**Kick-off: small RC hobby servo**

Model builders want a light servo for the control surfaces of aircraft, rudders of small boats and joints of light robots. Hobby distributors will take 300,000 a year. We make components on our own lines, so it must use the hobby's common interfaces and come ready to fit.

**Performance**
- 0.22 N m at stall on 6 V. Users do jam their linkages, so it must survive a short stall.
- 0.07 N m in steady work.
- 60 degrees in 0.12 s or less, unloaded, on 6 V.
- 90 degrees of travel for pulses of 1 to 2 ms, sent every 20 ms; at least 160 degrees when the sender widens that range.
- No more than 2 degrees of free play at the output.
- Supply 4.8 to 6 V from the receiver; no more than 3.6 W at 6 V.

**Size and mass**
- 17 g with its lead, without linkage arms and mounting hardware.
- It drops into a frame opening of 29 x 13.5 mm and is held by two screws 34 mm apart.
- At most 18 mm above the frame without an arm, 21 mm below it, and 45 mm long over the mounts.

**Interfaces**
- Output: the standard 25-tooth, 5.9 mm servo spline.
- Receiver: a JR-pattern three-way plug for 0.64 mm square pins at 2.54 mm, supply in the middle. The receiver may be 150 mm away.
- Pushrods of 1.2 mm wire. Users need leverages from 9 mm or less to 12 mm or more, and some want radii of their own.

**Surroundings**
- Damp air and engine vibration, inside a closed fuselage or hull.

Our works has a toolroom, plastics and rubber moulding, presses, die casting, turning, milling, gear cutting, plating and electronics assembly. Outside suppliers cover motors, sensors, springs, bearings, fasteners, cable, sintered parts and heat treatment.

## Design

**1. A narrow window for the gear ratio**

The 13.5 mm opening settles the motor. A round 12 mm motor would leave walls of about 0.55 mm in a 13.2 mm case. An N20 motor is 10 mm across its flats. At 6 V it gives 2.4 mN m at stall, 13,000 rpm free, and draws 0.6 A, which is 3.6 W.

I assume efficiencies of 0.74 in the gears and 0.96 in bridge and lead. Torque then needs a ratio of at least 0.22 / (0.0024 x 0.74 x 0.96) = 129. The speed target is 500 degrees/s, or 83.3 rpm. With a twentieth lost to friction it allows at most 13,000 x 0.95 / 83.3 = 148. I choose 41/9 x 28/8 x 28/8 x 19/8 = 132.5.

Three stages would need 5.1 each. A 41-tooth last wheel of the same 10.7 mm diameter would have a module near 0.25 instead of 0.5, and about twice the root stress. So there are four.

**2. Four meshes in 29 mm**

In a line, the four centre distances add up to 26.15 mm before any room for the end wheels. I fold the train instead: the first and third gears share a long pin, and the second turns on a short one. Output and motor are then 13.25 mm apart.

The motor stands upright, so all axes are parallel. Laid along the case it would need a right-angle mesh to save height that the brief doesn't ask for.

The short pin lands almost over the motor shaft. It therefore stands on a 0.7 mm bridge above the motor pinion, and the second wheel is a cup over that bridge. Wheels that overlap lie at least 0.3 mm apart.

**3. Plastic teeth that bear a stall**

An output gear in brass would weigh about 3.4 g against 0.5 g in filled nylon, and the mass target has no room for that. The first gear, which carries the least, is acetal, which hardly swells in damp air.

At stall the last mesh carries 0.226 N m / 4.93 mm = 46 N, so modules and widths grow toward the output: 0.25 to 0.5, and 0.9 to 3.5 mm. Roots are fully rounded.

The third gear carries the two hardest-worked sets of teeth, with estimated root peaks of 87 and 95 MPa. That is too much for acetal at about 65 MPa, even briefly, so this gear is 30 % glass-filled nylon. Its mates, the second and output gears, get the thicker teeth. They still see an estimated 76 MPa at stall, which is above acetal's strength, so both are the same filled nylon. Damp, it bears about 110 MPa at room temperature where no weld line crosses a tooth, but less when warm, so even a short stall has to be tested. Like teeth wear each other faster, glass fibres scour the ABS bearings of the output shaft, and nylon swells in damp air. Wear of teeth and bearings, and the play left in both when damp, need testing too.

The long pin takes about 40 N at its tip, 3 mm from the last mesh: 120 N mm on a 1.2 mm pin is about 700 MPa. Hence hardened bearing steel.

**4. Side load and thumb pressure on the shaft**

The output gear runs in the case at both ends: a 5.92 mm journal in a 6.00 mm collar, and a 3.0 mm hub in a 3.04 mm tower bore. A rod in the innermost hole, at 8 mm, pulls with 0.22 / 0.008 = 28 N. Levered up and added to the tooth force, that puts about 80 N on the collar. Over 5.92 x 1.75 mm this is 8 MPa, and ABS yields at about 40, so strength doesn't call for a ball race.

The gear sits on the tower's top, which takes the push of fitting an arm. The position sensor below carries none of it.

**5. Sensing without lost motion, and stopping in time**

A potentiometer on its own gear would add backlash to the reading. Mine is coaxial, with flats gripped 0.015 mm tight by the output gear. On 1.1 mm flats that stretches the socket by 1.4 %. Dry filled nylon breaks at about 3 %, so a grip of 0.04 mm, or almost 4 %, would split it. But the gear's weld line crosses the socket's wall on a side that is stretched, and there the nylon may break at about 1.5 %. That leaves no room for tolerances, so the gate or the socket must change until no weld line is stretched, and dry sockets have to be tested for cracks. Damp nylon swells and loosens the grip, so its hold has to be tested damp.

It sweeps 240 degrees. A lug under the output wheel meets two ribs at 100 degrees to each side, before the sensor's own ends. The controller stays 10 degrees short of those ribs. At stall the lug takes 0.226 N m / 4 mm = 56 N.

**6. A case stacked along the shafts**

Two halves split lengthwise would put a seam through the output bearing and the pin seats. Three parts stacked along the shafts keep each bearing and pin seat within one part: gear cover, middle case and bottom cover, in ABS.

Outside they measure 28.6 x 13.2 mm. Walls are 1.2 mm, relieved to 1.0 round the wheels. Lips 3.3 mm high locate the gear cover before the pins reach their seats. Four 1.4 x 22 mm screws run from below through the bottom cover and the middle case, and reach 4.6 mm into the gear cover.

**7. Vibration and leverage**

The tabs take rubber grommets through slots open at the tips. Brass eyelets stop the screws from crushing the rubber.

Straight and cross horns have 1.4 mm holes at 8, 11 and 14 mm. A blank 35 mm disc has guide rings for drilling other radii.

**8. Board and lead**

The 13 x 10.4 mm board lies under the potentiometer, whose legs solder straight into it. A microcontroller times the pulse, reads the wiper and drives a 1.8 A H-bridge. No wire crosses a moving joint.

The flat lead has three 1.1 mm cores. It leaves through a rubber bush whose slot is 0.3 mm tight.

**Making, at 300,000 a year**
- Case parts and horns: injection moulded, with half a degree of draft on the case walls.
- Gears: injection moulded, with no gate on a thrust face. The second and third gears are each fed through a diaphragm across the bore, so no weld line crosses a tooth; the diaphragm is drilled out and the bore reamed. The output gear is fed at one point under its rim, opposite the lug, so its weld line falls at the lug, where no tooth works. The second gear's wheel fills through a 0.3 mm web, and the output gear, fed from one side, may come out of round; the first shots must show both.
- Motor pinion: parted from drawn brass pinion wire and reamed.
- Pins: cut, hardened and ground.
- Grommets and bush: compression moulded in nitrile rubber.
- Eyelets: drawn from brass strip.
- Insulating pad: die-cut adhesive foam.
- Board: etched and reflowed.
- Bought: motor, potentiometer, lead with plug, screws.

**Assembly**
1. Press the pinion onto the motor, and both pins into the middle case.
2. Glue in motor and potentiometer from below, the latter at mid-travel.
3. Drop in the first, second and third gears.
4. Press the output gear down to the tower while an anvil backs the potentiometer. Grease, and fit the gear cover.
5. Stick the pad on the potentiometer. Fit the programmed board with its wires, lead and bush, and solder the legs and motor tags.
6. Slide the bush into its notch as the bottom cover closes, and drive the screws.

For service, the four screws free both covers. The output gear pulls off the potentiometer's shaft and the other gears lift out; the potentiometer itself is soldered and glued in.

**Check against the brief**
- Stall torque: open. Calculation gives 0.226 N m, but the margin is thin and rests on assumed efficiency: the gears need 0.22 / (0.0024 x 132.5 x 0.96) = 0.72 of the 0.74 assumed, and nylon on nylon may rub more. To be tested.
- Surviving a stall: not shown yet. In a steady stall at room temperature the nylon roots see at most 95 MPa against about 110 when damp, which is little margin. A jam at speed adds the rotor's momentum, and the winding heats up; both have to be worked out from the motor's data, and the servo tested damp and warm.
- Steady load: 0.07 N m is about a third of stall torque; heating and wear to be tested.
- Speed: 13,000 / 132.5 x 0.95 = 93 rpm, or 0.11 s for 60 degrees at full speed. Getting up to speed takes part of the small margin that is left; to be tested.
- Travel: 90 degrees for the normal pulses and 180 at most; met.
- Free play: to be tested. The teeth give about 0.8 degrees, and all plays together an estimated 1.8.
- Supply and power: 4.8 to 6 V. Losses in bridge and lead cut the stall current to 0.6 A x 0.96 = 0.58 A; with 6 mA for the logic that is 3.5 W at 6 V. That is only 3 % under the limit, on an assumed loss, so it stays open: the order for the motor must cap its stall current, or the controller must. Reversed at full speed, the motor could draw about 1 A, or 6 W, for a moment. So the controller first brakes it to a standstill through the bridge, which takes nothing from the supply for the motor, and only then drives it the other way; each reversal gets slightly slower.
- Mass: 17 g as a sum of estimates, with no margin; to be weighed.
- Opening: the 28.6 x 13.2 mm case fits. The bush stands 1.2 mm proud, so the lead end goes in first, tilted, and the rubber must give slightly; to be tested.
- Room: at most 16 mm above the frame on grommets, 18.7 below even without them, and 40.6 over the grommets; met.
- Screw spacing, spline and plug: 34 mm, 25 teeth on 5.9 mm, and JR three-way at 2.54 mm with supply in the middle; met. Lead: about 170 mm for a receiver 150 mm away; met.
- Pushrods and leverage: 1.4 mm holes from 8 to 14 mm, and the blank disc; met.
- Damp and vibration: grommets answer the vibration in part, but three of the four gears are nylon and take up some moisture, and the steel pins rely on their grease; to be tested.
- Volume: every process suits it, but mould cavities and cycle times are still to be settled. Cost: not costed.

**Weak spots, accepted or still open**
- There is no clutch. A blow on the horn goes into the teeth, and lug and stops give way at an estimated 0.49 N m. The weld line through the lug may lower that; to be tested.
- Seams and shaft are unsealed, so it isn't for wet places.
- The running fits and the grip on the potentiometer's shaft are closer than general moulding tolerance, so core pins must be tuned on the first shots. The flats of the bought shafts must be gauged too, as 0.015 mm less grip leaves none and a mere 0.0015 mm more stretches the present socket by the 1.5 % at which its weld line may break.
- A steady working load may droop the output by 1 to 2 degrees, and a large free inertia may make it hunt. Both remain open until the control program is tuned on such loads.
- There is no fuse or holding brake.

design.py (build123d, millimetres) builds the pieces and their assembly, and ends with product, the parts list, where each made piece names the folder of its shop programs. Its other words: bodies: what moves as one, the first standing still; joins: how the copies of a body hold; joints: a tree, each at 0 in the pose drawn; stops: copies that meet at the end of a range; couples: gears, screws, belts and cables; cables: drawn only; order: each copy with the way it comes from, and how far; show: about six seconds of the product at work; beside: lies by the product; yearly: how many are made in a year; spec: the ratings, loads, sizes and flows of such a product; drives: what moves each axis; tools: tool points with their payload. Part 1 of 2:

FILE: design.py
"""The servo's pieces are drawn with Z along the shaft and X along the case, toward the motor.
Their places are measured from the middle of the seam under the gear cover."""
from math import acos, atan2, cos, degrees, hypot, pi, radians, sin, sqrt, tan
from typing import NamedTuple

from build123d import *


# Case
CASE_L, CASE_W, CASE_R = 28.6, 13.2, 1.0
COVER_H, SHOULDER_H, MIDDLE_H, BOTTOM_H = 10.6, 7.3, 12.7, 6.0
EDGE_R, SHOULDER_EDGE_R = 0.5, 0.8
WALL, ROOF, FLOOR = 1.2, 1.0, 1.1
DRAFT = 0.5
SLOPE = tan(radians(DRAFT))
FIT = 0.05  # play a side where one piece locates another
LEAD_IN = 0.3
ROOM_R = 0.4
TURRET_R, STEP_X = 4.1, 0.6
RECESS_RIM, RECESS_DEPTH = 1.7, 0.5
SEAT_BOSS_D, SEAT_BOSS_H = 2.4, 0.7
SEAT_D = 3.5
PIP_X, PIP_D = 9.4, 1.3
CORNER_RECESS, CORNER_DEPTH = 3.5, 1.3

# Mounting tabs
TAB_SPAN, TAB_T, TAB_R, TAB_EDGE_R = 40.0, 1.8, 1.0, 0.2
MOUNT_PITCH, MOUNT_D, MOUNT_SLOT = 34.0, 4.0, 2.0
GUSSET_L, GUSSET_H, GUSSET_T, GUSSET_Y = 3.4, 1.2, 1.0, 5.6

# Case screws
SCREW_D, SCREW_L = 1.4, 22.0
SCREW_INSET = 1.9
SCREW_CLEAR_D, SCREW_PILOT_D, SCREW_PILOT_DEPTH, SCREW_BOSS_R = 1.5, 1.1, 5.6, 1.8
SCREW_X, SCREW_Y = CASE_L / 2 - SCREW_INSET, CASE_W / 2 - SCREW_INSET
SCREW_Z = -MIDDLE_H - BOTTOM_H + CORNER_DEPTH
SCREWS = [(i * SCREW_X, j * SCREW_Y) for i in (-1, 1) for j in (-1, 1)]


class Teeth(NamedTuple):
    count: int
    module: float
    shift: float  # modules, with the backlash taken off
    tip_d: float
    root_d: float


def involute(angle):
    return tan(angle) - angle


def stage(module, counts, centres, pinion_shift, tip_ds, backlash):
    """A pinion and its wheel. The wheel's shift fills the centres but for the backlash, and each root clears the other's tips."""
    alpha = radians(PRESSURE_ANGLE)
    working = acos(module * sum(counts) / 2 * cos(alpha) / centres)
    shifts = (sum(counts) * (involute(working) - involute(alpha)) - backlash / module) / (2 * tan(alpha))
    return [Teeth(count, module, shift, tip_d, 2 * (centres - TIP_CLEARANCE) - other_d)
            for count, shift, tip_d, other_d in zip(counts, (pinion_shift, shifts - pinion_shift), tip_ds, tip_ds[::-1])]


# Gear train, 133:1. In the last two meshes the third gear's teeth are the thinner ones; all of these are filled nylon
PRESSURE_ANGLE = 20
TIP_CLEARANCE = 0.11
OUTPUT_CENTRES = 7.0
MOTOR_CENTRES, PIN_CENTRES = 6.25, 6.45
MOTOR_PINION, FIRST_WHEEL = stage(0.25, (9, 41), MOTOR_CENTRES, 0.4, (2.94, 10.5), backlash=0.07)
FIRST_PINION, SECOND_WHEEL = SECOND_PINION, THIRD_WHEEL = stage(0.35, (8, 28), PIN_CENTRES, 0.6, (3.82, 10.5), backlash=0.04)
THIRD_PINION, OUTPUT_WHEEL = stage(0.5, (8, 19), OUTPUT_CENTRES, 0.1, (5.22, 10.7), backlash=0.04)
OUTPUT_X = -CASE_L / 2 + 7.5
LONG_PIN_X = OUTPUT_X + OUTPUT_CENTRES
SHORT_PIN_X = LONG_PIN_X + PIN_CENTRES
MOTOR_X = LONG_PIN_X + MOTOR_CENTRES
TRAVEL = 100  # to each side

# Heights in the gear chamber: wheels that overlap lie twice their end play apart
DECK_Z, WELL_Z = -0.5, -0.9
END_PLAY, GEAR_GAP, RUNNING_GAP = 0.15, 0.3, 0.2
FIRST_W, SECOND_W, SECOND_WEB, THIRD_W, OUTPUT_W = 0.9, 1.3, 0.9, 2.4, 3.5
FIRST_HUB_D, SECOND_BOSS_H, CUP_R = 5.4, 0.8, 3.4  # the second wheel is a cup over the bridge
BRIDGE_T, BRIDGE_R, BRIDGE_FLAT = 0.7, 3.0, 0.85
POST_D, POST_GAP = 3.4, 0.15  # the first two gears stand on posts that reach up into them
FIRST_THRUST_WEB, SECOND_THRUST_WEB = 0.5, 0.3
GATES, FIRST_GATE_R, OUTPUT_GATE_R = 3, 3.6, 3.6  # three on the first gear, one on the output gear
GATE_WELL_D, GATE_WELL_DEPTH = 0.8, 0.4  # the gates break off in wells, away from the thrust faces
GEAR_ROOM_R, WELL_R = 5.6, 5.5  # the walls and the deck are relieved round the wheels
FIRST_Z = WELL_Z + RUNNING_GAP
BRIDGE_Z = FIRST_Z + FIRST_W + 2 * FIT
SECOND_TOP = BRIDGE_Z + BRIDGE_T + POST_GAP + SECOND_WEB
SECOND_Z = SECOND_TOP - SECOND_W
FIRST_HUB_TOP = SECOND_Z - GEAR_GAP
THIRD_Z = SECOND_TOP + GEAR_GAP
OUTPUT_Z = THIRD_Z + THIRD_W + GEAR_GAP
LONG_POST_TOP, SHORT_POST_TOP = FIRST_HUB_TOP - FIRST_THRUST_WEB, SECOND_TOP - SECOND_THRUST_WEB
HIGH_ROOF, LOW_ROOF = COVER_H - ROOF, SHOULDER_H - RECESS_DEPTH - ROOF
UNDER_DECK = WELL_Z - ROOF
COLLAR_Z = OUTPUT_Z + OUTPUT_W + END_PLAY

# Gear pins: pressed into six-sided seats in the posts, whose flats crush, and carried at their tips by blind seats in the cover
PIN_D, PIN_CHAMFER = 1.2, 0.15
PIN_PRESS_FLATS, PIN_SEAT_D, GEAR_BORE = 1.16, 1.22, 1.22
LONG_PIN_L, SHORT_PIN_L = 12.6, 6.5
LONG_PIN_Z, SHORT_PIN_Z = UNDER_DECK, BRIDGE_Z + 0.3

# Output shaft: standard servo spline, 25 teeth on 5.9. It runs in the cover's collar above the wheel, and in the case's tower within it
SPLINE_D, SPLINE_Z, SPLINE_TOP = 5.9, 11.1, 14.9
SPLINE_TEETH, SPLINE_ROOT_D = 25, 5.4
JOURNAL_D, JOURNAL_PLAY, HUB_PLAY, COLLAR_R = 5.92, 0.08, 0.04, 4.0
HORN_PILOT_D, HORN_PILOT_DEPTH = 2.0, 5.9
HUB_D, HUB_L, CORING_DEPTH = 3.0, 3.2, 1.2
TOWER_D, TOWER_SLOT = 5.2, 1.8  # open where the long pin's wheels pass
LUG_ANGLE, LUG_R, LUG_H = 22, 5.2, 1.3
STOP_BACK, STOP_FOOT_ANGLE = 4.1, 20  # each stop has a buttress behind it, and a foot under the lug's path
JOURNAL_BORE, TOWER_BORE = JOURNAL_D + JOURNAL_PLAY, HUB_D + HUB_PLAY
TOWER_TOP = OUTPUT_Z + CORING_DEPTH

# Motor: N20 size
MOTOR_D, MOTOR_FLATS, MOTOR_L, MOTOR_CAP_L = 12.0, 10.0, 15.0, 2.0
MOTOR_BOSS_D, MOTOR_BOSS_H, MOTOR_REAR_H, MOTOR_PILOT_D = 4.0, 0.6, 0.4, 4.01
MOTOR_SHAFT_D, MOTOR_SHAFT_L = 1.0, 2.1  # with its end float taken up toward the bridge
MOTOR_TAG_X, MOTOR_TAG, TAG_WELL_D, TAG_WELL_DEPTH = 4.0, (0.3, 1.2, 0.7), 3.0, 0.2
PINION_L, PINION_BORE, PINION_CHAMFER = 1.0, 0.985, 0.1
PINION_Z = UNDER_DECK + MOTOR_SHAFT_L - PINION_L

# Potentiometer: its bush is centred in the tower's bore, and the shoulders of its three legs stand on the board
POT_D, POT_FLATS, POT_H, POT_SWEEP = 10.0, 9.0, 4.0, 240
POT_BUSH_D, POT_BUSH_L = 3.0, 3.0
POT_SHAFT_D, POT_SHAFT_FLATS, POT_KEY_Z, POT_SHAFT_TOP = 1.5, 1.1, 5.0, 7.6
KEY_GRIP = 0.015  # the output gear's socket is this much under the shaft's flats; filled nylon bears little stretch
POT_LEG_X, POT_LEG_PITCH, POT_LEG_T, POT_LEG_W, POT_TIP_W, POT_TIP_L = -4.2, 1.5, 0.3, 1.0, 0.45, 1.8
PAD_L, PAD_W, PAD_T, PAD_R, PAD_X = 6.0, 7.0, 1.0, 1.0, 0.6

# Ribs and lips inside the case
RIB_T = 1.1
POT_RIB_PITCH, MOTOR_RIB_PITCH = 3.0, 4.0
LIP_H, SIDE_LIP_L, END_LIP_L, END_LIP_R = 3.3, 7.0, 1.4, 0.35  # they enter the cover before the pins do
BOARD_LIP_L, BOARD_LIP_R = 2.6, 0.45
CLOSING_PLAY = 0.2  # under the motor and the board, so that the bottom cover seats on its rim
INNER_L, INNER_W = CASE_L - 2 * WALL, CASE_W - 2 * WALL
BAY_START, BAY_END = SCREW_BOSS_R - SCREW_X, 0.1  # the board's bay, from the screw bosses to two ribs

# Control board, with the holes for its wires and the potentiometer's legs
BOARD_L, BOARD_W, BOARD_T, BOARD_R = 13.0, 10.4, 0.8, 0.5
BOARD_NOTCH_L, BOARD_TONGUE_W = 2.7, 5.5
BOARD_X, BOARD_Z = -6.5, -11.0
LEAD_HOLE_D, LEG_HOLE_D, WIRE_HOLE_D = 0.8, 0.75, 0.6
LEAD_HOLES = [(-2.5, y) for y in (-2.0, 0, 2.0)]  # pulse, supply, ground
POT_HOLES = [(OUTPUT_X + POT_LEG_X - BOARD_X, side * POT_LEG_PITCH) for side in (-1, 0, 1)]
MOTOR_HOLES = [(5.1, -3.7), (4.8, 3.5)]

# Lead and its bush
CORE_D = 1.1
WIRE_D = 0.6
LEAD_DROP = 1.9
LEAD_GRIP = 0.3  # the bush's slot is this much under the lead
BUSH_W, BUSH_H, BUSH_OUT, BUSH_R = 5.9, 4.3, 1.2, 0.8
BUSH_STEP, BUSH_STEP_DEPTH = 0.7, 0.3
BUSH_NECK_W, BUSH_NECK_H, BUSH_IN_W, BUSH_IN_H, BUSH_IN = 4.8, 3.3, 5.6, 3.7, 0.9

# Plug: JR servo pattern, three sockets at 2.54 for 0.64 square pins
PLUG_L, PLUG_W, PLUG_T, PLUG_PITCH = 13.8, 7.8, 2.7, 2.54
PLUG_GRIP_L, PLUG_STEP, PLUG_CHAMFER = 4.6, 0.3, 0.5
PLUG_DIMPLE_X, PLUG_DIMPLE_L, PLUG_DIMPLE_W, PLUG_DIMPLE_DEPTH = 3.6, 2.2, 0.6, 0.15
PLUG_CELL, PLUG_MOUTH, PLUG_NOSE, SOCKET_L, SOCKET_W = 1.9, 1.0, 1.0, 10.5, 1.8

# Horns
HORN_HUB_D, HORN_H, HORN_PLATE_Z, HORN_PLATE_T = 8.4, 5.5, 2.7, 1.9
HORN_SOCKET_DEPTH, HORN_WEB, HORN_SCREW_HOLE = 3.3, 1.0, 2.7
HORN_GRIP = 0.03  # the socket is this much under the spline, for a thumb's push
HORN_RECESS_D = 5.8
DISC_D, GUIDE_RADII, GUIDE_W, GUIDE_DEPTH = 35.0, (8.5, 10.5, 12.5, 14.5), 0.4, 0.1
INDEX_ANGLE = -47
ARM_R, ARM_ROOT_W, ARM_TIP_W = 16.5, 7.4, 4.6
LINK_HOLE_D, LINK_RADII = 1.4, (8.0, 11.0, 14.0)

# Mounting hardware; a fitted grommet's flanges flatten 0.6 against the end wall
GROMMET_D, GROMMET_H, GROMMET_BORE, GROMMET_EDGE_R = 6.6, 3.8, 2.7, 0.45
EYELET_D, EYELET_L, EYELET_FLANGE_D, EYELET_T = 2.8, 3.6, 4.2, 0.2
EYELET_DRAW_R, EYELET_NOSE_R, EYELET_HOLE_D = 0.4, 0.1, 2.25
MOUNT_SCREW = dict(d=2.2, length=9.5, washer_d=5.2, head_d=4.0, head_h=2.0, point=2.0)
HORN_SCREW = dict(d=2.5, length=6.0, washer_d=5.4, head_d=4.0, head_h=1.9, point=0.4)

ON_BASE = (Align.CENTER, Align.CENTER, Align.MIN)
HANGING = (Align.CENTER, Align.CENTER, Align.MAX)


def level(z):
    return Plane.XY.offset(z)


def polar(radius, angle):
    return radius * cos(angle), radius * sin(angle)


def root_round_end(root_r, base_r, half_gap):
    """The radius at which a gap's round root runs into its flanks without a corner. They are radial inside the base circle."""
    centre_r = root_r / (1 - sin(half_gap))
    if centre_r * cos(half_gap) <= base_r:
        return centre_r * cos(half_gap)
    for _ in range(20):
        centre_r = root_r + base_r * (half_gap + involute(acos(base_r / centre_r)))
    return hypot(base_r, sqrt(centre_r ** 2 - base_r ** 2) - (centre_r - root_r))


def gear_outline(teeth, tooth_at=None, gap_at=None):
    """An involute spur gear with fully rounded roots, and a tooth, or else a gap, in the direction given."""
    count, module, shift, tip_d, root_d = teeth
    alpha = radians(PRESSURE_ANGLE)
    base_r = module * count / 2 * cos(alpha)
    tip_r, root_r = tip_d / 2, root_d / 2
    half_tooth = (pi / 2 + 2 * shift * tan(alpha)) / count + involute(alpha)
    round_r = root_round_end(root_r, base_r, pi / count - half_tooth)
    start_r = max(base_r, round_r)
    radii = [start_r + (tip_r - start_r) * (k / 4) ** 1.5 for k in range(5)]
    flank = [(r, half_tooth - involute(acos(base_r / r))) for r in radii]
    foot = [(round_r, flank[0][1])] if start_r - round_r > module / 20 else []
    step = 2 * pi / count
    first = radians(tooth_at) if gap_at is None else radians(gap_at) + step / 2
    rising = [polar(r, first - a) for r, a in foot + flank]
    falling = [polar(r, first + a) for r, a in foot + flank]
    foot_r, foot_angle = (foot + flank)[0]
    with BuildLine() as tooth:
        for side in (rising, falling):
            if foot:
                Line(side[0], side[1])
            Spline(side[len(foot):])
        ThreePointArc(rising[-1], polar(tip_r, first), falling[-1])
        ThreePointArc(falling[0], polar(root_r, first + step / 2), polar(foot_r, first + step - foot_angle))
    return Face(Wire([edge.rotate(Axis.Z, 360 * k / count) for k in range(count) for edge in tooth.edges()]))


def spline_outline(grip=0.0):
    """The serration of the output shaft, or less its grip that of a horn's socket."""
    step = 2 * pi / SPLINE_TEETH
    tooth = [(SPLINE_ROOT_D, -0.4), (SPLINE_D, -0.12), (SPLINE_D, 0.12), (SPLINE_ROOT_D, 0.4)]
    with BuildSketch() as outline:
        Polygon(*[polar((d - grip) / 2, (k + part) * step) for k in range(SPLINE_TEETH) for d, part in tooth], align=None)
    return outline.sketch


def sector(inner_r, outer_r, start, end):
    """Part of a ring, between two angles."""
    angles = [radians(a) for a in (start, (start + end) / 2, end)]
    with BuildSketch() as outline:
        with BuildLine():
            inner = ThreePointArc(*[polar(inner_r, a) for a in angles])
            outer = ThreePointArc(*[polar(outer_r, a) for a in angles])
            Line(inner @ 0, outer @ 0)
            Line(inner @ 1, outer @ 1)
        make_face()
    return outline.sketch


def flatted(d, across):
    """A round with two flats."""
    with BuildSketch() as outline:
        Circle(d / 2)
        Rectangle(2 * d, across, mode=Mode.INTERSECT)
    return outline.sketch


def motor_pocket(extra):
    return flatted(MOTOR_D + 2 * (FIT + extra), MOTOR_FLATS + 2 * (FIT + extra))


def room_outline(inset=0.0, boss_r=SCREW_BOSS_R):
    """The room inside the walls, between the four screw bosses."""
    boss = 2 * (SCREW_INSET - WALL + boss_r + inset)
    with BuildSketch() as outline:
        Rectangle(INNER_L - 2 * inset, INNER_W - 2 * inset)
        with GridLocations(INNER_L, INNER_W, 2, 2):
            RectangleRounded(boss, boss, boss_r + inset, mode=Mode.SUBTRACT)
        fillet([v for v in outline.vertices() if min(INNER_L / 2 - abs(v.X), INNER_W / 2 - abs(v.Y)) < inset + FIT], ROOM_R - inset)
    return outline.sketch


def block_room_outline(inset):
    """What is left of that room under the raised block and its turret."""
    with BuildSketch() as outline:
        add(room_outline(inset))
        with Locations((STEP_X - WALL - inset, 0)):
            Rectangle(CASE_L, CASE_W, align=(Align.MIN, Align.CENTER), mode=Mode.SUBTRACT)
        with Locations((STEP_X, 0)):
            Circle(TURRET_R - WALL - inset)
            Rectangle(2 * WALL, 2 * (TURRET_R - WALL - inset), align=(Align.MAX, Align.CENTER))
    return outline.sketch


def edges_at(part, z):
    return part.edges().filter_by_position(Axis.Z, z - 0.001, z + 0.001).filter_by(Plane.XY)


def make_gear_cover():
    with BuildPart() as cover:
        # Tabs, open to their tips for the grommets
        with BuildSketch():
            RectangleRounded(TAB_SPAN, CASE_W, TAB_R)
        extrude(amount=TAB_T, taper=DRAFT)
        with GridLocations(MOUNT_PITCH, 0, 2, 1):
            Hole(MOUNT_D / 2)
        fillet(edges_at(cover, TAB_T), TAB_EDGE_R)
        with GridLocations(TAB_SPAN, 0, 2, 1):
            Box(TAB_SPAN - MOUNT_PITCH, MOUNT_SLOT, TAB_T, align=ON_BASE, mode=Mode.SUBTRACT)

        # Shell: a low shoulder over the motor, a raised block and turret over the last stage
        with BuildSketch():
            RectangleRounded(CASE_L, CASE_W, CASE_R)
        extrude(amount=SHOULDER_H, taper=DRAFT)
        fillet(edges_at(cover, SHOULDER_H), SHOULDER_EDGE_R)
        with BuildSketch() as block:
            with Locations((-CASE_L / 2, 0)):
                RectangleRounded(CASE_L / 2 + STEP_X, CASE_W, CASE_R, align=(Align.MIN, Align.CENTER))
            with Locations((STEP_X, 0)):
                Circle(TURRET_R)
            fillet([v for v in block.vertices() if abs(v.X - STEP_X) < FIT and abs(v.Y) < TURRET_R + FIT], LEAD_IN)
        extrude(amount=COVER_H, taper=DRAFT)
        fillet(edges_at(cover, COVER_H), EDGE_R)
        with BuildSketch(level(SHOULDER_H)):
            with Locations((STEP_X + RECESS_RIM, 0)):
                Rectangle(CASE_L / 2 - STEP_X - 2 * RECESS_RIM, CASE_W - 2 * RECESS_RIM, align=(Align.MIN, Align.CENTER))
            with Locations((STEP_X, 0)):
                Circle(TURRET_R + LEAD_IN, mode=Mode.SUBTRACT)
        extrude(amount=-RECESS_DEPTH, mode=Mode.SUBTRACT)
        with Locations((LONG_PIN_X, 0, COVER_H)):
            Cylinder(SEAT_BOSS_D / 2, SEAT_BOSS_H, align=ON_BASE)
        with Locations((SHORT_PIN_X, 0, SHOULDER_H - RECESS_DEPTH)):
            Cylinder(SEAT_D / 2, SEAT_BOSS_H + RECESS_DEPTH, align=ON_BASE)
        with Locations((PIP_X, 0, SHOULDER_H - RECESS_DEPTH)):
            Cylinder(PIP_D / 2, RECESS_DEPTH, align=ON_BASE)
        fillet(edges_at(cover, COVER_H + SEAT_BOSS_H) + edges_at(cover, SHOULDER_H + SEAT_BOSS_H), 0.2)

        # Gussets of the tabs
        with BuildSketch(Plane.XZ.offset(GUSSET_Y), Plane.XZ.offset(-GUSSET_Y)):
            root = CASE_L / 2 - WALL / 2
            Polygon((root, TAB_T), (root + GUSSET_L, TAB_T), (root, TAB_T + GUSSET_H), align=None)
            mirror(about=Plane.YZ)
        extrude(amount=GUSSET_T / 2, both=True)

        # Gear chamber
        loft([room_outline(), level(LOW_ROOF) * room_outline(LOW_ROOF * SLOPE)], ruled=True, mode=Mode.SUBTRACT)
        loft([level(z) * block_room_outline(z * SLOPE) for z in (LOW_ROOF, HIGH_ROOF)], ruled=True, mode=Mode.SUBTRACT)
        for x, roof in ((OUTPUT_X, HIGH_ROOF), (LONG_PIN_X, LOW_ROOF), (SHORT_PIN_X, LOW_ROOF)):
            with Locations((x, 0)):
                Cone(GEAR_ROOM_R, GEAR_ROOM_R - roof * SLOPE, roof, align=ON_BASE, mode=Mode.SUBTRACT)

        # The collar that carries the journal all round, and the boss for the long pin
        with BuildSketch(level(COLLAR_Z)):
            with Locations((OUTPUT_X, 0)):
                Circle(COLLAR_R)
            with Locations((LONG_PIN_X, 0)):
                Circle(SEAT_D / 2)
        extrude(amount=HIGH_ROOF - COLLAR_Z)
        with Locations(Plane((OUTPUT_X, 0, COLLAR_Z), z_dir=(0, 0, -1))):
            CounterSinkHole(JOURNAL_BORE / 2, JOURNAL_BORE / 2 + LEAD_IN / 2, COVER_H - COLLAR_Z, 90)

        # Blind seats for the tips of the pins, and pilot holes for the case screws
        for x, roof, tip in ((LONG_PIN_X, COLLAR_Z, LONG_PIN_Z + LONG_PIN_L), (SHORT_PIN_X, LOW_ROOF, SHORT_PIN_Z + SHORT_PIN_L)):
            with Locations(Plane((x, 0, roof), z_dir=(0, 0, -1))):
                CounterSinkHole(PIN_SEAT_D / 2, PIN_SEAT_D / 2 + LEAD_IN, tip + END_PLAY - roof, 90)
        with Locations(*[Plane((x, y, 0), z_dir=(0, 0, -1)) for x, y in SCREWS]):
            CounterSinkHole(SCREW_PILOT_D / 2, SCREW_CLEAR_D / 2, SCREW_PILOT_DEPTH, 60)
    return cover.part


def make_middle_case():
    ledge_z, lip_y = BOARD_Z + BOARD_T, INNER_W / 2 - FIT
    lip_x, lip_end = (INNER_L - RIB_T) / 2 - FIT, SCREW_Y - SCREW_BOSS_R - FIT
    with BuildPart() as case:
        # Shell, with the sunk gear deck above and the motor room below
        with BuildSketch(level(-MIDDLE_H)):
            RectangleRounded(CASE_L, CASE_W, CASE_R)
        extrude(amount=MIDDLE_H, taper=DRAFT)
        with BuildSketch():
            add(room_outline(FIT))
        extrude(amount=DECK_Z, mode=Mode.SUBTRACT)
        loft([level(z) * room_outline((z + MIDDLE_H) * SLOPE) for z in (-MIDDLE_H, UNDER_DECK)], ruled=True, mode=Mode.SUBTRACT)
        loft([level(z) * Pos(MOTOR_X, 0) * motor_pocket((UNDER_DECK - z) * SLOPE) for z in (-MIDDLE_H, UNDER_DECK)], ruled=True, mode=Mode.SUBTRACT)

        # Partition and ribs: they key the motor and the potentiometer, and their ends carry the board
        lean = (UNDER_DECK - ledge_z) * SLOPE
        with BuildSketch(level(UNDER_DECK)):
            with Locations((MOTOR_X - MOTOR_D / 2 - FIT, 0)):
                Rectangle(WALL + lean, INNER_W + WALL / 2, align=(Align.MAX, Align.CENTER))
            for x, pitch, across in ((OUTPUT_X, POT_RIB_PITCH, POT_FLATS), (MOTOR_X, MOTOR_RIB_PITCH, MOTOR_FLATS)):
                rib_l = (INNER_W + WALL / 2 - across) / 2 - FIT
                with Locations((x, 0)):
                    with GridLocations(pitch, across + 2 * FIT + rib_l, 2, 2):
                        Rectangle(RIB_T, rib_l)
        extrude(amount=ledge_z - UNDER_DECK, taper=DRAFT)

        # Ribs that end the board's bay, and locate the bottom cover's lips
        with BuildSketch(level(UNDER_DECK)):
            with Locations((BAY_END + RIB_T / 2, 0)):
                with GridLocations(0, INNER_W - RIB_T + WALL / 2, 1, 2):
                    Rectangle(RIB_T + 2 * (UNDER_DECK + MIDDLE_H) * SLOPE, RIB_T + WALL / 2)
        extrude(amount=-MIDDLE_H - UNDER_DECK, taper=DRAFT)

        # Lips that locate the gear cover: one at each side of the output, and one between the bosses at each end, parted where the second wheel passes
        with BuildSketch():
            with Locations((OUTPUT_X, 0)):
                with GridLocations(0, 2 * lip_y - RIB_T, 1, 2):
                    Rectangle(SIDE_LIP_L, RIB_T)
            with Locations((-lip_x, 0)):
                RectangleRounded(RIB_T, 2 * lip_end, END_LIP_R)
            with Locations((lip_x, 0)):
                with GridLocations(0, 2 * lip_end - END_LIP_L, 1, 2):
                    RectangleRounded(RIB_T, END_LIP_L, END_LIP_R)
        extrude(amount=LIP_H, taper=DRAFT)
        chamfer(edges_at(case, LIP_H), LEAD_IN)
        with BuildSketch():
            with Locations((OUTPUT_X + STOP_BACK + 2 * FIT, 0)):
                with GridLocations(0, INNER_W - RIB_T, 1, 2):
                    Rectangle(SIDE_LIP_L + RIB_T, RIB_T + 4 * FIT, align=(Align.MAX, Align.CENTER))
            with GridLocations(INNER_L - RIB_T, 0, 2, 1):
                Rectangle(RIB_T + 4 * FIT, INNER_W)
        extrude(amount=DECK_Z)

        # Tower for the output gear's hub, braced to the lips by a rib and by the two stops that the lug meets
        with Locations((OUTPUT_X, 0, DECK_Z)):
            Cone(TOWER_D / 2 + (TOWER_TOP - DECK_Z) * SLOPE, TOWER_D / 2, TOWER_TOP - DECK_Z, align=ON_BASE)
        with BuildSketch(level(DECK_Z)):
            with Locations((OUTPUT_X, 0)):
                Rectangle(OUTPUT_X + (INNER_L - RIB_T) / 2, RIB_T, align=(Align.MAX, Align.CENTER))
        extrude(amount=LIP_H - 2 * LEAD_IN - DECK_Z, taper=DRAFT)
        for lead, under in ((0, OUTPUT_Z), (STOP_FOOT_ANGLE, OUTPUT_Z - LUG_H)):
            face = radians(180 - TRAVEL - LUG_ANGLE / 2 + lead)
            inner, outer = polar(TOWER_BORE / 2, face), ((lip_y - FIT) / tan(face), lip_y - FIT)
            with BuildSketch(level(DECK_Z)):
                with Locations((OUTPUT_X, 0)):
                    Polygon(inner, (STOP_BACK, inner[1]), (STOP_BACK, outer[1]), outer, align=None)
                mirror(about=Plane.XZ)
            extrude(amount=under - RUNNING_GAP - DECK_Z, taper=DRAFT)

        # Well for the first wheel, which clears tower and stops too, and the bore for the hub and the potentiometer's bush
        with Locations((LONG_PIN_X, 0, WELL_Z)):
            Cone(WELL_R, WELL_R + (TOWER_TOP - WELL_Z) * SLOPE, TOWER_TOP - WELL_Z, align=ON_BASE, mode=Mode.SUBTRACT)
        with BuildSketch(level(WELL_Z)):
            with Locations((OUTPUT_X, 0)):
                Rectangle(TOWER_D, TOWER_SLOT, align=(Align.MIN, Align.CENTER))
        extrude(amount=TOWER_TOP - WELL_Z, taper=-DRAFT, mode=Mode.SUBTRACT)
        with Locations((OUTPUT_X, 0, TOWER_TOP), Plane((OUTPUT_X, 0, UNDER_DECK), z_dir=(0, 0, -1))):
            CounterSinkHole(TOWER_BORE / 2, TOWER_BORE / 2 + LEAD_IN / 2, TOWER_TOP, 60)

        # Bridge over the motor pinion with the short pin's post on it, open toward the first gear, and the pilot for the motor's boss
        for x, radius, top in ((MOTOR_X, BRIDGE_R, BRIDGE_Z + BRIDGE_T), (SHORT_PIN_X, POST_D / 2, SHORT_POST_TOP)):
            with BuildSketch(level(WELL_Z)):
                with Locations((x, 0)):
                    Circle(radius)
                with Locations((MOTOR_X - BRIDGE_FLAT, 0)):
                    Rectangle(CASE_W, CASE_W, align=(Align.MAX, Align.CENTER), mode=Mode.SUBTRACT)
            extrude(amount=top - WELL_Z)
        with Locations((MOTOR_X, 0, UNDER_DECK)):
            Cylinder(MOTOR_PILOT_D / 2, BRIDGE_Z - UNDER_DECK, align=ON_BASE, mode=Mode.SUBTRACT)
            Cone((MOTOR_PILOT_D + LEAD_IN) / 2, MOTOR_PILOT_D / 2, LEAD_IN / 2, align=ON_BASE, mode=Mode.SUBTRACT)

        # The long pin's post, and the seats of both pins; the long pin stops on the partition
        with Locations((LONG_PIN_X, 0, WELL_Z)):
            Cylinder(POST_D / 2, LONG_POST_TOP - WELL_Z, align=ON_BASE)
        for x, top, seat in ((LONG_PIN_X, LONG_POST_TOP, LONG_PIN_Z), (SHORT_PIN_X, SHORT_POST_TOP, SHORT_PIN_Z)):
            with BuildSketch(level(top)):
                with Locations((x, 0)):
                    RegularPolygon(PIN_PRESS_FLATS / 2, 6, major_radius=False, rotation=30)
            extrude(amount=seat - top, mode=Mode.SUBTRACT)
            with Locations((x, 0, top)):
                Cone(PIN_PRESS_FLATS / 2 - FIT, PIN_PRESS_FLATS / 2 + LEAD_IN / 2, LEAD_IN / 2 + FIT, align=HANGING, mode=Mode.SUBTRACT)

        # Screw holes
        with Locations(*[Plane((x, y, -MIDDLE_H / 2), z_dir=(0, 0, way)) for x, y in SCREWS for way in (1, -1)]):
            Cone(SCREW_CLEAR_D / 2, SCREW_CLEAR_D / 2 + MIDDLE_H / 2 * SLOPE, MIDDLE_H / 2, align=ON_BASE, mode=Mode.SUBTRACT)
    return case.part


def make_bottom_cover():
    pad_top = UNDER_DECK - MOTOR_L + MIDDLE_H
    motor_seat = pad_top - CLOSING_PLAY
    floor = FLOOR - BOTTOM_H
    with BuildPart() as cover:
        # Shell, with a recess for a screw head at each corner
        with BuildSketch():
            RectangleRounded(CASE_L, CASE_W, CASE_R)
        extrude(amount=-BOTTOM_H, taper=DRAFT)
        fillet(edges_at(cover, -BOTTOM_H), EDGE_R)
        with BuildSketch(level(-BOTTOM_H)):
            with GridLocations(CASE_L, CASE_W, 2, 2):
                RectangleRounded(2 * CORNER_RECESS, 2 * CORNER_RECESS, CORNER_RECESS - SCREW_INSET)
        extrude(amount=CORNER_DEPTH, mode=Mode.SUBTRACT)

        # Room; the pads over the recesses keep the motor from backing out, and two wells clear its tags
        loft([level(z) * room_outline(-z * SLOPE) for z in (0, pad_top)], ruled=True, mode=Mode.SUBTRACT)
        loft([level(z) * Pos(MOTOR_X, 0) * motor_pocket((z - motor_seat) * SLOPE + FIT) for z in (0, motor_seat)], ruled=True, mode=Mode.SUBTRACT)
        with BuildSketch(level(pad_top)):
            add(room_outline(-pad_top * SLOPE, CORNER_RECESS - SCREW_INSET + RIB_T))
        extrude(amount=floor - pad_top, mode=Mode.SUBTRACT)
        with Locations((MOTOR_X, 0, floor)):
            with GridLocations(2 * MOTOR_TAG_X, 0, 2, 1):
                Cylinder(TAG_WELL_D / 2, TAG_WELL_DEPTH, align=HANGING, mode=Mode.SUBTRACT)

        # Four lips locate it in the corners of the board's bay, and keep the board by its ledges
        lip_top, lip_y = BOARD_Z - CLOSING_PLAY + MIDDLE_H, INNER_W / 2 - FIT
        with BuildSketch() as lips:
            with Locations(((BAY_START + BAY_END) / 2, 0)):
                with GridLocations(BAY_END - BAY_START - 2 * FIT - BOARD_LIP_L, 2 * lip_y - RIB_T, 2, 2):
                    RectangleRounded(BOARD_LIP_L, RIB_T, BOARD_LIP_R)
        extrude(amount=lip_top)
        chamfer(edges_at(cover, lip_top), LEAD_IN)
        with BuildSketch():
            with Locations(*[lip.center() for lip in lips.faces()]):
                Rectangle(BOARD_LIP_L + 4 * FIT, RIB_T + 4 * FIT)
        extrude(amount=floor, taper=-DRAFT)

        # Notch for the lead bush, and the screw holes
        with BuildSketch(Plane.YZ.offset(-CASE_L / 2)):
            RectangleRounded(BUSH_NECK_W, 2 * BUSH_NECK_H, BUSH_R / 2)
        extrude(amount=WALL + 2 * FIT, mode=Mode.SUBTRACT)
        with Locations(*[(x, y, 0) for x, y in SCREWS]):
            Cone(SCREW_CLEAR_D / 2, SCREW_CLEAR_D / 2 + BOTTOM_H * SLOPE, BOTTOM_H, align=HANGING, mode=Mode.SUBTRACT)
    return cover.part


def compound_gear(wheel, pinion, wheel_w, height, driver_at, follower_at, recess=0.0, hub_h=0.0, cup=0.0, boss_h=0.0, gate_r=0.0):
    """A wheel and a pinion in one, to run free on a pin. The recess goes over a post; its floor and the upper end take the thrust."""
    with BuildPart() as gear:
        extrude(gear_outline(wheel, tooth_at=driver_at), wheel_w, dir=(0, 0, 1))
        extrude(gear_outline(pinion, gap_at=follower_at), height - boss_h, dir=(0, 0, 1))
        if boss_h:
            Cylinder((pinion.root_d - FIT) / 2, height, align=ON_BASE)
        if hub_h:
            Cylinder(FIRST_HUB_D / 2, hub_h, align=ON_BASE)
        if cup:
            Cylinder(CUP_R, cup, align=ON_BASE, mode=Mode.SUBTRACT)
        if recess:
            Cylinder(POST_D / 2 + POST_GAP, recess, align=ON_BASE, mode=Mode.SUBTRACT)
        with Locations(Plane((0, 0, recess), z_dir=(0, 0, -1))):
            CounterSinkHole(GEAR_BORE / 2, GEAR_BORE / 2 + LEAD_IN / 2, height, 90)
        if gate_r:
            with PolarLocations(gate_r, GATES):
                Cylinder(GATE_WELL_D / 2, GATE_WELL_DEPTH, align=ON_BASE, mode=Mode.SUBTRACT)
    return gear.part


def make_first_gear():
    return compound_gear(FIRST_WHEEL, FIRST_PINION, FIRST_W, THIRD_Z - FIRST_Z, 0, 0,
                         recess=LONG_POST_TOP - FIRST_Z, hub_h=FIRST_HUB_TOP - FIRST_Z, gate_r=FIRST_GATE_R)


def make_second_gear():
    return compound_gear(SECOND_WHEEL, SECOND_PINION, SECOND_W, LOW_ROOF - END_PLAY - SECOND_Z, 180, 180,
                         recess=SHORT_POST_TOP - SECOND_Z, cup=SECOND_W - SECOND_WEB, boss_h=SECOND_BOSS_H)


def make_third_gear():
    return compound_gear(THIRD_WHEEL, THIRD_PINION, THIRD_W, COLLAR_Z - END_PLAY - THIRD_Z, 0, 180)


def make_output_gear():
    journal_top, top, hub_end = SPLINE_Z - OUTPUT_Z, SPLINE_TOP - OUTPUT_Z, CORING_DEPTH - HUB_L
    coring_r = TOWER_D / 2 + RUNNING_GAP
    with BuildPart() as gear:
        # Wheel, cored from below for the tower that it stands on, and the hub that runs in the tower
        extrude(gear_outline(OUTPUT_WHEEL, tooth_at=0), OUTPUT_W, dir=(0, 0, 1))
        Cylinder(coring_r, CORING_DEPTH, align=ON_BASE, mode=Mode.SUBTRACT)
        with Locations((0, 0, hub_end)):
            Cylinder(HUB_D / 2, HUB_L, align=ON_BASE)
        chamfer(edges_at(gear, hub_end), LEAD_IN / 2)

        # Stop lug, hanging from a gap that never meshes
        with BuildSketch(level(-LUG_H)):
            add(sector(coring_r, LUG_R, 180 - LUG_ANGLE / 2, 180 + LUG_ANGLE / 2))
        extrude(amount=LUG_H + OUTPUT_W)

        # Well for the only gate, opposite the lug, so that the weld line falls where no tooth works
        with Locations((OUTPUT_GATE_R, 0, 0)):
            Cylinder(GATE_WELL_D / 2, GATE_WELL_DEPTH, align=ON_BASE, mode=Mode.SUBTRACT)

        # Journal and spline
        with Locations((0, 0, OUTPUT_W)):
            Cylinder(JOURNAL_D / 2, journal_top - OUTPUT_W, align=ON_BASE)
        with BuildSketch(level(journal_top)):
            add(spline_outline())
        extrude(amount=top - journal_top)
        with BuildSketch(Plane.XZ):
            Polygon((SPLINE_ROOT_D / 2 - 0.1, top), (JOURNAL_D / 2, top), (JOURNAL_D / 2, top - 0.4), align=None)
        revolve(axis=Axis.Z, mode=Mode.SUBTRACT)

        # Pilot hole for the horn screw, and the socket that grips the flats of the potentiometer's shaft
        with Locations((0, 0, top)):
            CounterSinkHole(HORN_PILOT_D / 2, HORN_SCREW_HOLE / 2, HORN_PILOT_DEPTH, 60)
        key_z = POT_KEY_Z + LEAD_IN - OUTPUT_Z
        with Locations(Plane((0, 0, hub_end), z_dir=(0, 0, -1))):
            CounterSinkHole(POT_SHAFT_D / 2 + FIT, POT_SHAFT_D / 2 + LEAD_IN * 2 / 3, key_z - hub_end, 60)
        with Locations((0, 0, key_z)):
            Cone(POT_SHAFT_D / 2 + FIT, POT_SHAFT_FLATS / 2 - FIT, LEAD_IN, align=ON_BASE, mode=Mode.SUBTRACT)
        with BuildSketch(level(key_z)):
            add(flatted(POT_SHAFT_D - KEY_GRIP / 2, POT_SHAFT_FLATS - KEY_GRIP))
        extrude(amount=POT_SHAFT_TOP - POT_KEY_Z, mode=Mode.SUBTRACT)
    return gear.part


def make_motor_pinion():
    with BuildPart() as pinion:
        extrude(gear_outline(MOTOR_PINION, tooth_at=0), PINION_L, dir=(0, 0, 1))
        with Locations(Plane.XY.rotated((180, 0, 0))):
            CounterSinkHole(PINION_BORE / 2, PINION_BORE / 2 + PINION_CHAMFER, PINION_L, 90)
    return pinion.part


def gear_pin(length):
    with BuildPart() as pin:
        Cylinder(PIN_D / 2, length, align=ON_BASE)
        chamfer(pin.edges().filter_by(GeomType.CIRCLE), PIN_CHAMFER)
    return pin.part


def make_long_pin():
    return gear_pin(LONG_PIN_L)


def make_short_pin():
    return gear_pin(SHORT_PIN_L)


def make_motor():
    with BuildPart() as motor:
        extrude(flatted(MOTOR_D, MOTOR_FLATS), -MOTOR_L)
        chamfer(edges_at(motor, 0), LEAD_IN)
        with BuildSketch(level(MOTOR_CAP_L - MOTOR_L)):
            Circle(MOTOR_D)
            add(flatted(MOTOR_D - 0.3, MOTOR_FLATS - 0.3), mode=Mode.SUBTRACT)
        extrude(amount=0.2, mode=Mode.SUBTRACT)
        Cylinder(MOTOR_BOSS_D / 2, MOTOR_BOSS_H, align=ON_BASE)
        with Locations((0, 0, -MOTOR_L)):
            Cylinder(MOTOR_BOSS_D / 2, MOTOR_REAR_H, align=HANGING)
            with GridLocations(2 * MOTOR_TAG_X, 0, 2, 1):
                Box(*MOTOR_TAG, align=HANGING)
        Hole(MOTOR_SHAFT_D / 2 + 0.02, MOTOR_L + MOTOR_BOSS_H)
    return motor.part


def make_motor_shaft():
    with BuildPart() as shaft:
        with Locations((0, 0, MOTOR_SHAFT_L)):
            Cylinder(MOTOR_SHAFT_D / 2, MOTOR_SHAFT_L + MOTOR_L + MOTOR_REAR_H, align=HANGING)
        chamfer(shaft.edges().filter_by(GeomType.CIRCLE), 0.1)
    return shaft.part


def make_potentiometer():
    with BuildPart() as pot:
        extrude(flatted(POT_D, POT_FLATS), -POT_H)
        chamfer(edges_at(pot, 0), LEAD_IN)
        Cylinder(POT_BUSH_D / 2, POT_BUSH_L, align=ON_BASE)
        chamfer(edges_at(pot, POT_BUSH_L), LEAD_IN)
        shoulder = BOARD_Z + BOARD_T - UNDER_DECK
        for z, width, length in ((-POT_H, POT_LEG_W, -POT_H - shoulder), (shoulder, POT_TIP_W, POT_TIP_L)):
            with Locations((POT_LEG_X, 0, z)):
                with GridLocations(0, POT_LEG_PITCH, 1, 3):
                    Box(POT_LEG_T, width, length, align=HANGING)
        chamfer(edges_at(pot, shoulder - POT_TIP_L), POT_LEG_T / 3)
        with Locations((0, 0, ROOF - POT_H)):
            Cylinder(POT_SHAFT_D / 2 + 0.02, COVER_H, align=ON_BASE, mode=Mode.SUBTRACT)
    return pot.part


def make_potentiometer_shaft():
    with BuildPart() as shaft:
        with BuildSketch(level(ROOF - POT_H)):
            Circle(POT_SHAFT_D / 2)
        extrude(amount=POT_KEY_Z - UNDER_DECK + POT_H - ROOF)
        with BuildSketch(level(POT_KEY_Z - UNDER_DECK)):
            add(flatted(POT_SHAFT_D, POT_SHAFT_FLATS))
        extrude(amount=POT_SHAFT_TOP - POT_KEY_Z)
        chamfer(edges_at(shaft, POT_SHAFT_TOP - UNDER_DECK), LEAD_IN / 2)
    return shaft.part


def make_insulating_pad():
    with BuildPart() as pad:
        with BuildSketch():
            RectangleRounded(PAD_L, PAD_W, PAD_R)
        extrude(amount=PAD_T)
    return pad.part


def make_control_board():
    with BuildPart() as board:
        with BuildSketch() as outline:
            Rectangle(BOARD_L, BOARD_W)
            with Locations((-BOARD_L / 2, 0)):
                with GridLocations(0, BOARD_W, 1, 2):
                    Rectangle(2 * BOARD_NOTCH_L, BOARD_W - BOARD_TONGUE_W, mode=Mode.SUBTRACT)
            fillet(outline.vertices(), BOARD_R)
            for holes, d in ((LEAD_HOLES, LEAD_HOLE_D), (POT_HOLES, LEG_HOLE_D), (MOTOR_HOLES, WIRE_HOLE_D)):
                with Locations(*holes):
                    Circle(d / 2, mode=Mode.SUBTRACT)
        extrude(amount=BOARD_T)
    return board.part


def make_lead_bush():
    """Drawn with Z along the lead, from the outside of the wall inward, and Y from the seam down."""
    groove = WALL + FIT
    with BuildPart() as bush:
        for z, length, width, height, radius in ((-BUSH_OUT, BUSH_OUT, BUSH_W, BUSH_H, BUSH_R),
                                                 (0, groove, BUSH_NECK_W, BUSH_NECK_H, BUSH_R / 2),
                                                 (groove, BUSH_IN, BUSH_IN_W, BUSH_IN_H, BUSH_R / 2)):
            with BuildSketch(level(z)):
                RectangleRounded(width, height, radius, align=(Align.CENTER, Align.MIN))
            extrude(amount=length)
        fillet(edges_at(bush, -BUSH_OUT), LEAD_IN)
        with Locations((0, BUSH_H, -BUSH_OUT)):
            Box(BUSH_W, 2 * BUSH_STEP, 2 * BUSH_STEP_DEPTH, mode=Mode.SUBTRACT)
        with BuildSketch(level(-BUSH_OUT)):
            with Locations((0, LEAD_DROP)):
                SlotOverall(3 * CORE_D - LEAD_GRIP, CORE_D - LEAD_GRIP)
        extrude(amount=BUSH_OUT + groove + BUSH_IN, mode=Mode.SUBTRACT)
    return bush.part


def make_plug_housing():
    with BuildPart() as plug:
        with BuildSketch(Plane.YZ) as nose:
            Rectangle(PLUG_W - PLUG_STEP, PLUG_T, align=(Align.CENTER, Align.MIN))
            chamfer(nose.vertices().group_by(Axis.Y)[-1], PLUG_CHAMFER)
        extrude(amount=PLUG_L)
        Box(PLUG_GRIP_L, PLUG_W + PLUG_STEP, PLUG_T, align=(Align.MIN, Align.CENTER, Align.MIN))
        for size, depth in ((PLUG_CELL, PLUG_L - PLUG_NOSE), (PLUG_MOUTH, PLUG_L)):
            with BuildSketch(Plane.YZ):
                with Locations((0, PLUG_T / 2)):
                    with GridLocations(PLUG_PITCH, 0, 3, 1):
                        Rectangle(size, size)
            extrude(amount=depth, mode=Mode.SUBTRACT)
        with Locations((PLUG_L / 2, 0, 0)):
            with GridLocations(0, PLUG_PITCH, 1, 3):
                Box(2.5, 1.4, PLUG_T / 2, align=ON_BASE, mode=Mode.SUBTRACT)  # latch windows
        with BuildSketch(level(PLUG_T)):
            with Locations((PLUG_DIMPLE_X, 0)):
                SlotOverall(PLUG_DIMPLE_L, PLUG_DIMPLE_W)
        extrude(amount=-PLUG_DIMPLE_DEPTH, mode=Mode.SUBTRACT)
    return plug.part


def make_plug_socket():
    with BuildPart() as socket:
        with BuildSketch(Plane.YZ):
            Rectangle(SOCKET_W, SOCKET_W)
        extrude(amount=SOCKET_L / 2)
        with BuildSketch(Plane.YZ):
            Circle(SOCKET_W / 2 - 0.1)
        extrude(amount=-SOCKET_L / 2)
        with BuildSketch(Plane.YZ):
            Circle(CORE_D / 2)
        extrude(amount=-SOCKET_L / 2, mode=Mode.SUBTRACT)
        with BuildSketch(Plane.YZ.offset(SOCKET_L / 2)):
            Rectangle(PLUG_MOUTH, PLUG_MOUTH)
        extrude(amount=PLUG_NOSE - SOCKET_L / 2, mode=Mode.SUBTRACT)
    return socket.part


def horn(plate, link_holes=(), guides=()):
    """A plate on the hub that all horns share: splined socket below, recess for the screw above."""
    face = HORN_PLATE_Z + HORN_PLATE_T
    with BuildPart() as piece:
        with BuildSketch(level(HORN_PLATE_Z)):
            add(plate)
            if link_holes:
                with Locations(*link_holes):
                    Circle(LINK_HOLE_D / 2, mode=Mode.SUBTRACT)
        extrude(amount=HORN_PLATE_T)
        fillet(piece.faces().sort_by(Axis.Z)[-1].outer_wire().edges(), LEAD_IN)
        Cylinder(HORN_HUB_D / 2, HORN_H, align=ON_BASE)
        fillet(edges_at(piece, HORN_H), LEAD_IN)
        for radius in guides:
            with BuildSketch(Plane.XZ):
                Polygon((radius - GUIDE_W / 2, face), (radius, face - GUIDE_DEPTH), (radius + GUIDE_W / 2, face), align=None)
            revolve(axis=Axis.Z, mode=Mode.SUBTRACT)
        if guides:
            with BuildSketch(Plane((*polar(guides[0], radians(INDEX_ANGLE)), face), x_dir=(0, 0, 1), z_dir=polar(1, radians(INDEX_ANGLE)))):
                Polygon((-GUIDE_DEPTH / 2, 0), (0, -GUIDE_W / 4), (0, GUIDE_W / 4), align=None)
            extrude(amount=DISC_D / 2 - guides[0], mode=Mode.SUBTRACT)
        extrude(spline_outline(HORN_GRIP), HORN_SOCKET_DEPTH, dir=(0, 0, 1), mode=Mode.SUBTRACT)
        Cone(SPLINE_D / 2 + 0.2, SPLINE_ROOT_D / 2 - 0.1, 0.55, align=ON_BASE, mode=Mode.SUBTRACT)
        with Locations((0, 0, HORN_H)):
            CounterBoreHole(HORN_SCREW_HOLE / 2, HORN_RECESS_D / 2, HORN_H - HORN_SOCKET_DEPTH - HORN_WEB)
    return piece.part


def arm_horn(arms):
    tip = ARM_R - ARM_TIP_W / 2
    with BuildSketch() as arm:
        with BuildLine():
            Polyline((tip, -ARM_TIP_W / 2), (0, -ARM_ROOT_W / 2), (0, ARM_ROOT_W / 2), (tip, ARM_TIP_W / 2))
            TangentArc((tip, ARM_TIP_W / 2), (tip, -ARM_TIP_W / 2), tangent=(tip, (ARM_TIP_W - ARM_ROOT_W) / 2))
        make_face()
    with BuildSketch() as plate:
        with PolarLocations(0, arms):
            add(arm.sketch)
        Circle(HORN_HUB_D / 2 + EDGE_R)
        fillet([v for v in plate.vertices() if Vector(v).length < ARM_R / 2], 1.5)
    return horn(plate.sketch, [polar(r, 2 * pi * k / arms) for r in LINK_RADII for k in range(arms)])


def make_disc_horn():
    """A blank wheel that the user drills on its guide rings, counting from the index line."""
    with BuildSketch() as plate:
        Circle(DISC_D / 2)
    return horn(plate.sketch, guides=GUIDE_RADII)


def make_cross_horn():
    return arm_horn(4)


def make_straight_horn():
    return arm_horn(2)


def make_grommet():
    with BuildPart() as grommet:
        with BuildSketch(Plane.XZ) as section:
            with Locations((GROMMET_BORE / 2, GROMMET_H / 2)):
                Rectangle((GROMMET_D - GROMMET_BORE) / 2, GROMMET_H, align=(Align.MIN, Align.CENTER))
            with Locations((MOUNT_D / 2 + 0.1, GROMMET_H / 2)):
                Rectangle(GROMMET_D, TAB_T - 0.1, align=(Align.MIN, Align.CENTER), mode=Mode.SUBTRACT)
            fillet(section.vertices().group_by(Axis.X)[-1], GROMMET_EDGE_R)
        revolve(axis=Axis.Z)
    return grommet.part

def make_eyelet():
    """A drawn cup with its bottom punched out; what is left of the bottom's radius leads it into the grommet."""
    bore_r = EYELET_D / 2 - EYELET_T
    with BuildPart() as eyelet:
        with BuildSketch(Plane.XZ) as section:
            Polygon((bore_r, 0), (EYELET_FLANGE_D / 2, 0), (EYELET_FLANGE_D / 2, EYELET_T), (EYELET_D / 2, EYELET_T),
                    (EYELET_D / 2, EYELET_L), (0, EYELET_L), (0, EYELET_L - EYELET_T), (bore_r, EYELET_L - EYELET_T), align=None)
            for corner, radius in (((EYELET_D / 2, EYELET_T), EYELET_DRAW_R), ((bore_r, 0), EYELET_DRAW_R + EYELET_T),
                                   ((bore_r, EYELET_L - EYELET_T), EYELET_NOSE_R), ((EYELET_D / 2, EYELET_L), EYELET_NOSE_R + EYELET_T)):
                fillet(section.vertices().sort_by_distance((*corner, 0))[0], radius)
        revolve(axis=Axis.Z)
        Hole(EYELET_HOLE_D / 2)
    return eyelet.part


def tapping_screw(d, length, washer_d, head_d, head_h, point):
    """A pan head with a cross recess, on a collar if washer_d is the larger; the thread is drawn plain."""
    with BuildPart() as screw:
        Cylinder(head_d / 2, head_h, align=ON_BASE)
        fillet(edges_at(screw, head_h), head_h / 2)
        if washer_d > head_d:
            Cylinder(washer_d / 2, head_h / 4, align=ON_BASE)
        Cylinder(d / 2, length - point, align=HANGING)
        with Locations((0, 0, -length)):
            Cone(max(d / 2 - point / 2, 0.15), d / 2, point, align=ON_BASE)
        for plane in (Plane.XZ, Plane.YZ):
            with BuildSketch(plane):
                with Locations((0, head_h)):
                    Trapezoid(0.6 * head_d, 0.7 * head_h, 55, rotation=180, align=(Align.CENTER, Align.MIN))
            extrude(amount=d / 8, both=True, mode=Mode.SUBTRACT)
    return screw.part


def make_case_screw():
    return tapping_screw(SCREW_D, SCREW_L, washer_d=2.7, head_d=2.7, head_h=1.15, point=1.1)


def make_mounting_screw():
    return tapping_screw(**MOUNT_SCREW)


def make_horn_screw():
    return tapping_screw(**HORN_SCREW)


SERVO = Plane((0, 0, CASE_W / 2), x_dir=(0, 1, 0), z_dir=(-1, 0, 0)).location
BUSH = SERVO * Plane((-CASE_L / 2, 0, -MIDDLE_H), x_dir=(0, -1, 0), z_dir=(1, 0, 0)).location
PLUG = Location((-18.3, 35.5, 0), (0, 0, 38))
SOCKET_X = PLUG_L - PLUG_NOSE - SOCKET_L / 2


def lying(x, y, heading, rim_r, end_r, length, way):
    """A headed piece on the rim of its head and its far end; way: 1 if it runs along its own +Z, else -1."""
    tilt = atan2(rim_r - end_r, length)
    along = Vector(*polar(cos(tilt), radians(heading)), -sin(tilt))
    return Plane((x, y, rim_r * cos(tilt)), x_dir=polar(1, radians(heading + 90)), z_dir=along * way).location


def lying_screw(x, y, heading, screw):
    return lying(x, y, heading, screw["washer_d"] / 2, screw["d"] / 2, screw["length"] - screw["point"], -1)


def spot(x, y, z, frame=SERVO):
    return [round(v, 3) for v in (frame * Pos(x, y, z)).position]


def heading(x, y, z, frame=SERVO):
    return [round(v, 3) for v in ((frame * Pos(x, y, z)).position - frame.position).normalized()]


def waypoint(at, way, frame=SERVO):
    return ["case", spot(*at, frame), heading(*way, frame)]


LEAD_RUN = [(12.8, -19.3, 6.1, -10), (7.5, -23, 5.9, -35), (-0.5, -23, 7, -40), (-7.5, -24, 7.2, -40), (-15.5, -25.5, 7, -40),
            (-22.5, -29, 5.6, -40), (-29.5, -31.5, 3.9, -35), (-37, -32.5, 2.4, -25), (-46, -33, 1.8, -20), (-55, -30.5, 1.8, -20),
            (-61, -24, 1.8, -15), (-66, -14.5, 2.1, -10), (-66.5, -8, 2.8, 5), (-57.5, -1.5, 3.2, 45), (-48.5, 7.5, 3, 70),
            (-42.5, 15.5, 3.2, 80), (-39, 21.5, 3.6, 85), (-33.5, 26.5, 3.2, 90)]


def lead_core(side):
    """One core, from its hole in the board through the bush to its socket; side: -1 pulse, 0 supply, 1 ground."""
    hole_x, hole_y = LEAD_HOLES[side + 1]
    lead_z = -MIDDLE_H - LEAD_DROP
    way = [waypoint((BOARD_X + hole_x, hole_y, BOARD_Z), (0, 0, -1)),
           waypoint((-CASE_L / 2 + WALL + BUSH_IN, side * CORE_D, lead_z), (-1, 0, 0)),
           waypoint((-CASE_L / 2 - BUSH_OUT, side * CORE_D, lead_z), (-1, 0, 0))]
    middle = [Vector(spot(-CASE_L / 2 - BUSH_OUT, 0, lead_z)), *(Vector(row[:3]) for row in LEAD_RUN), PLUG.position]
    for before, here, after, row in zip(middle, middle[1:], middle[2:], LEAD_RUN):
        along = ((here - before).normalized() + (after - here).normalized()).normalized()
        right = along.cross(Vector(0, 0, 1)).normalized()
        across = right.cross(along) * cos(radians(row[3])) + right * sin(radians(row[3]))
        way.append(["case", [round(v, 2) for v in here - across * side * CORE_D], [round(v, 3) for v in along]])
    way.append(waypoint((0, side * PLUG_PITCH, PLUG_T / 2), (1, 0, 0), PLUG))
    way.append(waypoint((SOCKET_X, side * PLUG_PITCH, PLUG_T / 2), (1, 0, 0), PLUG))
    return way


def motor_wire(side):
    """side: -1 to the motor's near tag, 1 round its rear bearing to the far one."""
    hole_x, hole_y = MOTOR_HOLES[side > 0]
    tag_z = UNDER_DECK - MOTOR_L - WIRE_D / 2 - FIT
    way = [waypoint((BOARD_X + hole_x, hole_y, BOARD_Z), (0, 0, -1)),
           waypoint((BOARD_X + hole_x, hole_y, tag_z + 3), (0, 0, -1))]
    if side < 0:
        return way + [waypoint((MOTOR_X - MOTOR_TAG_X, -MOTOR_TAG[1] / 2, tag_z), (1, 1, 0))]
    return way + [waypoint((BOARD_X + hole_x + 3, hole_y, tag_z), (1, 0, 0)), waypoint((MOTOR_X, hole_y - 0.5, tag_z), (4, -1, 0)),
                  waypoint((MOTOR_X + MOTOR_TAG_X, MOTOR_TAG[1] / 2, tag_z), (1, -1, 0))]
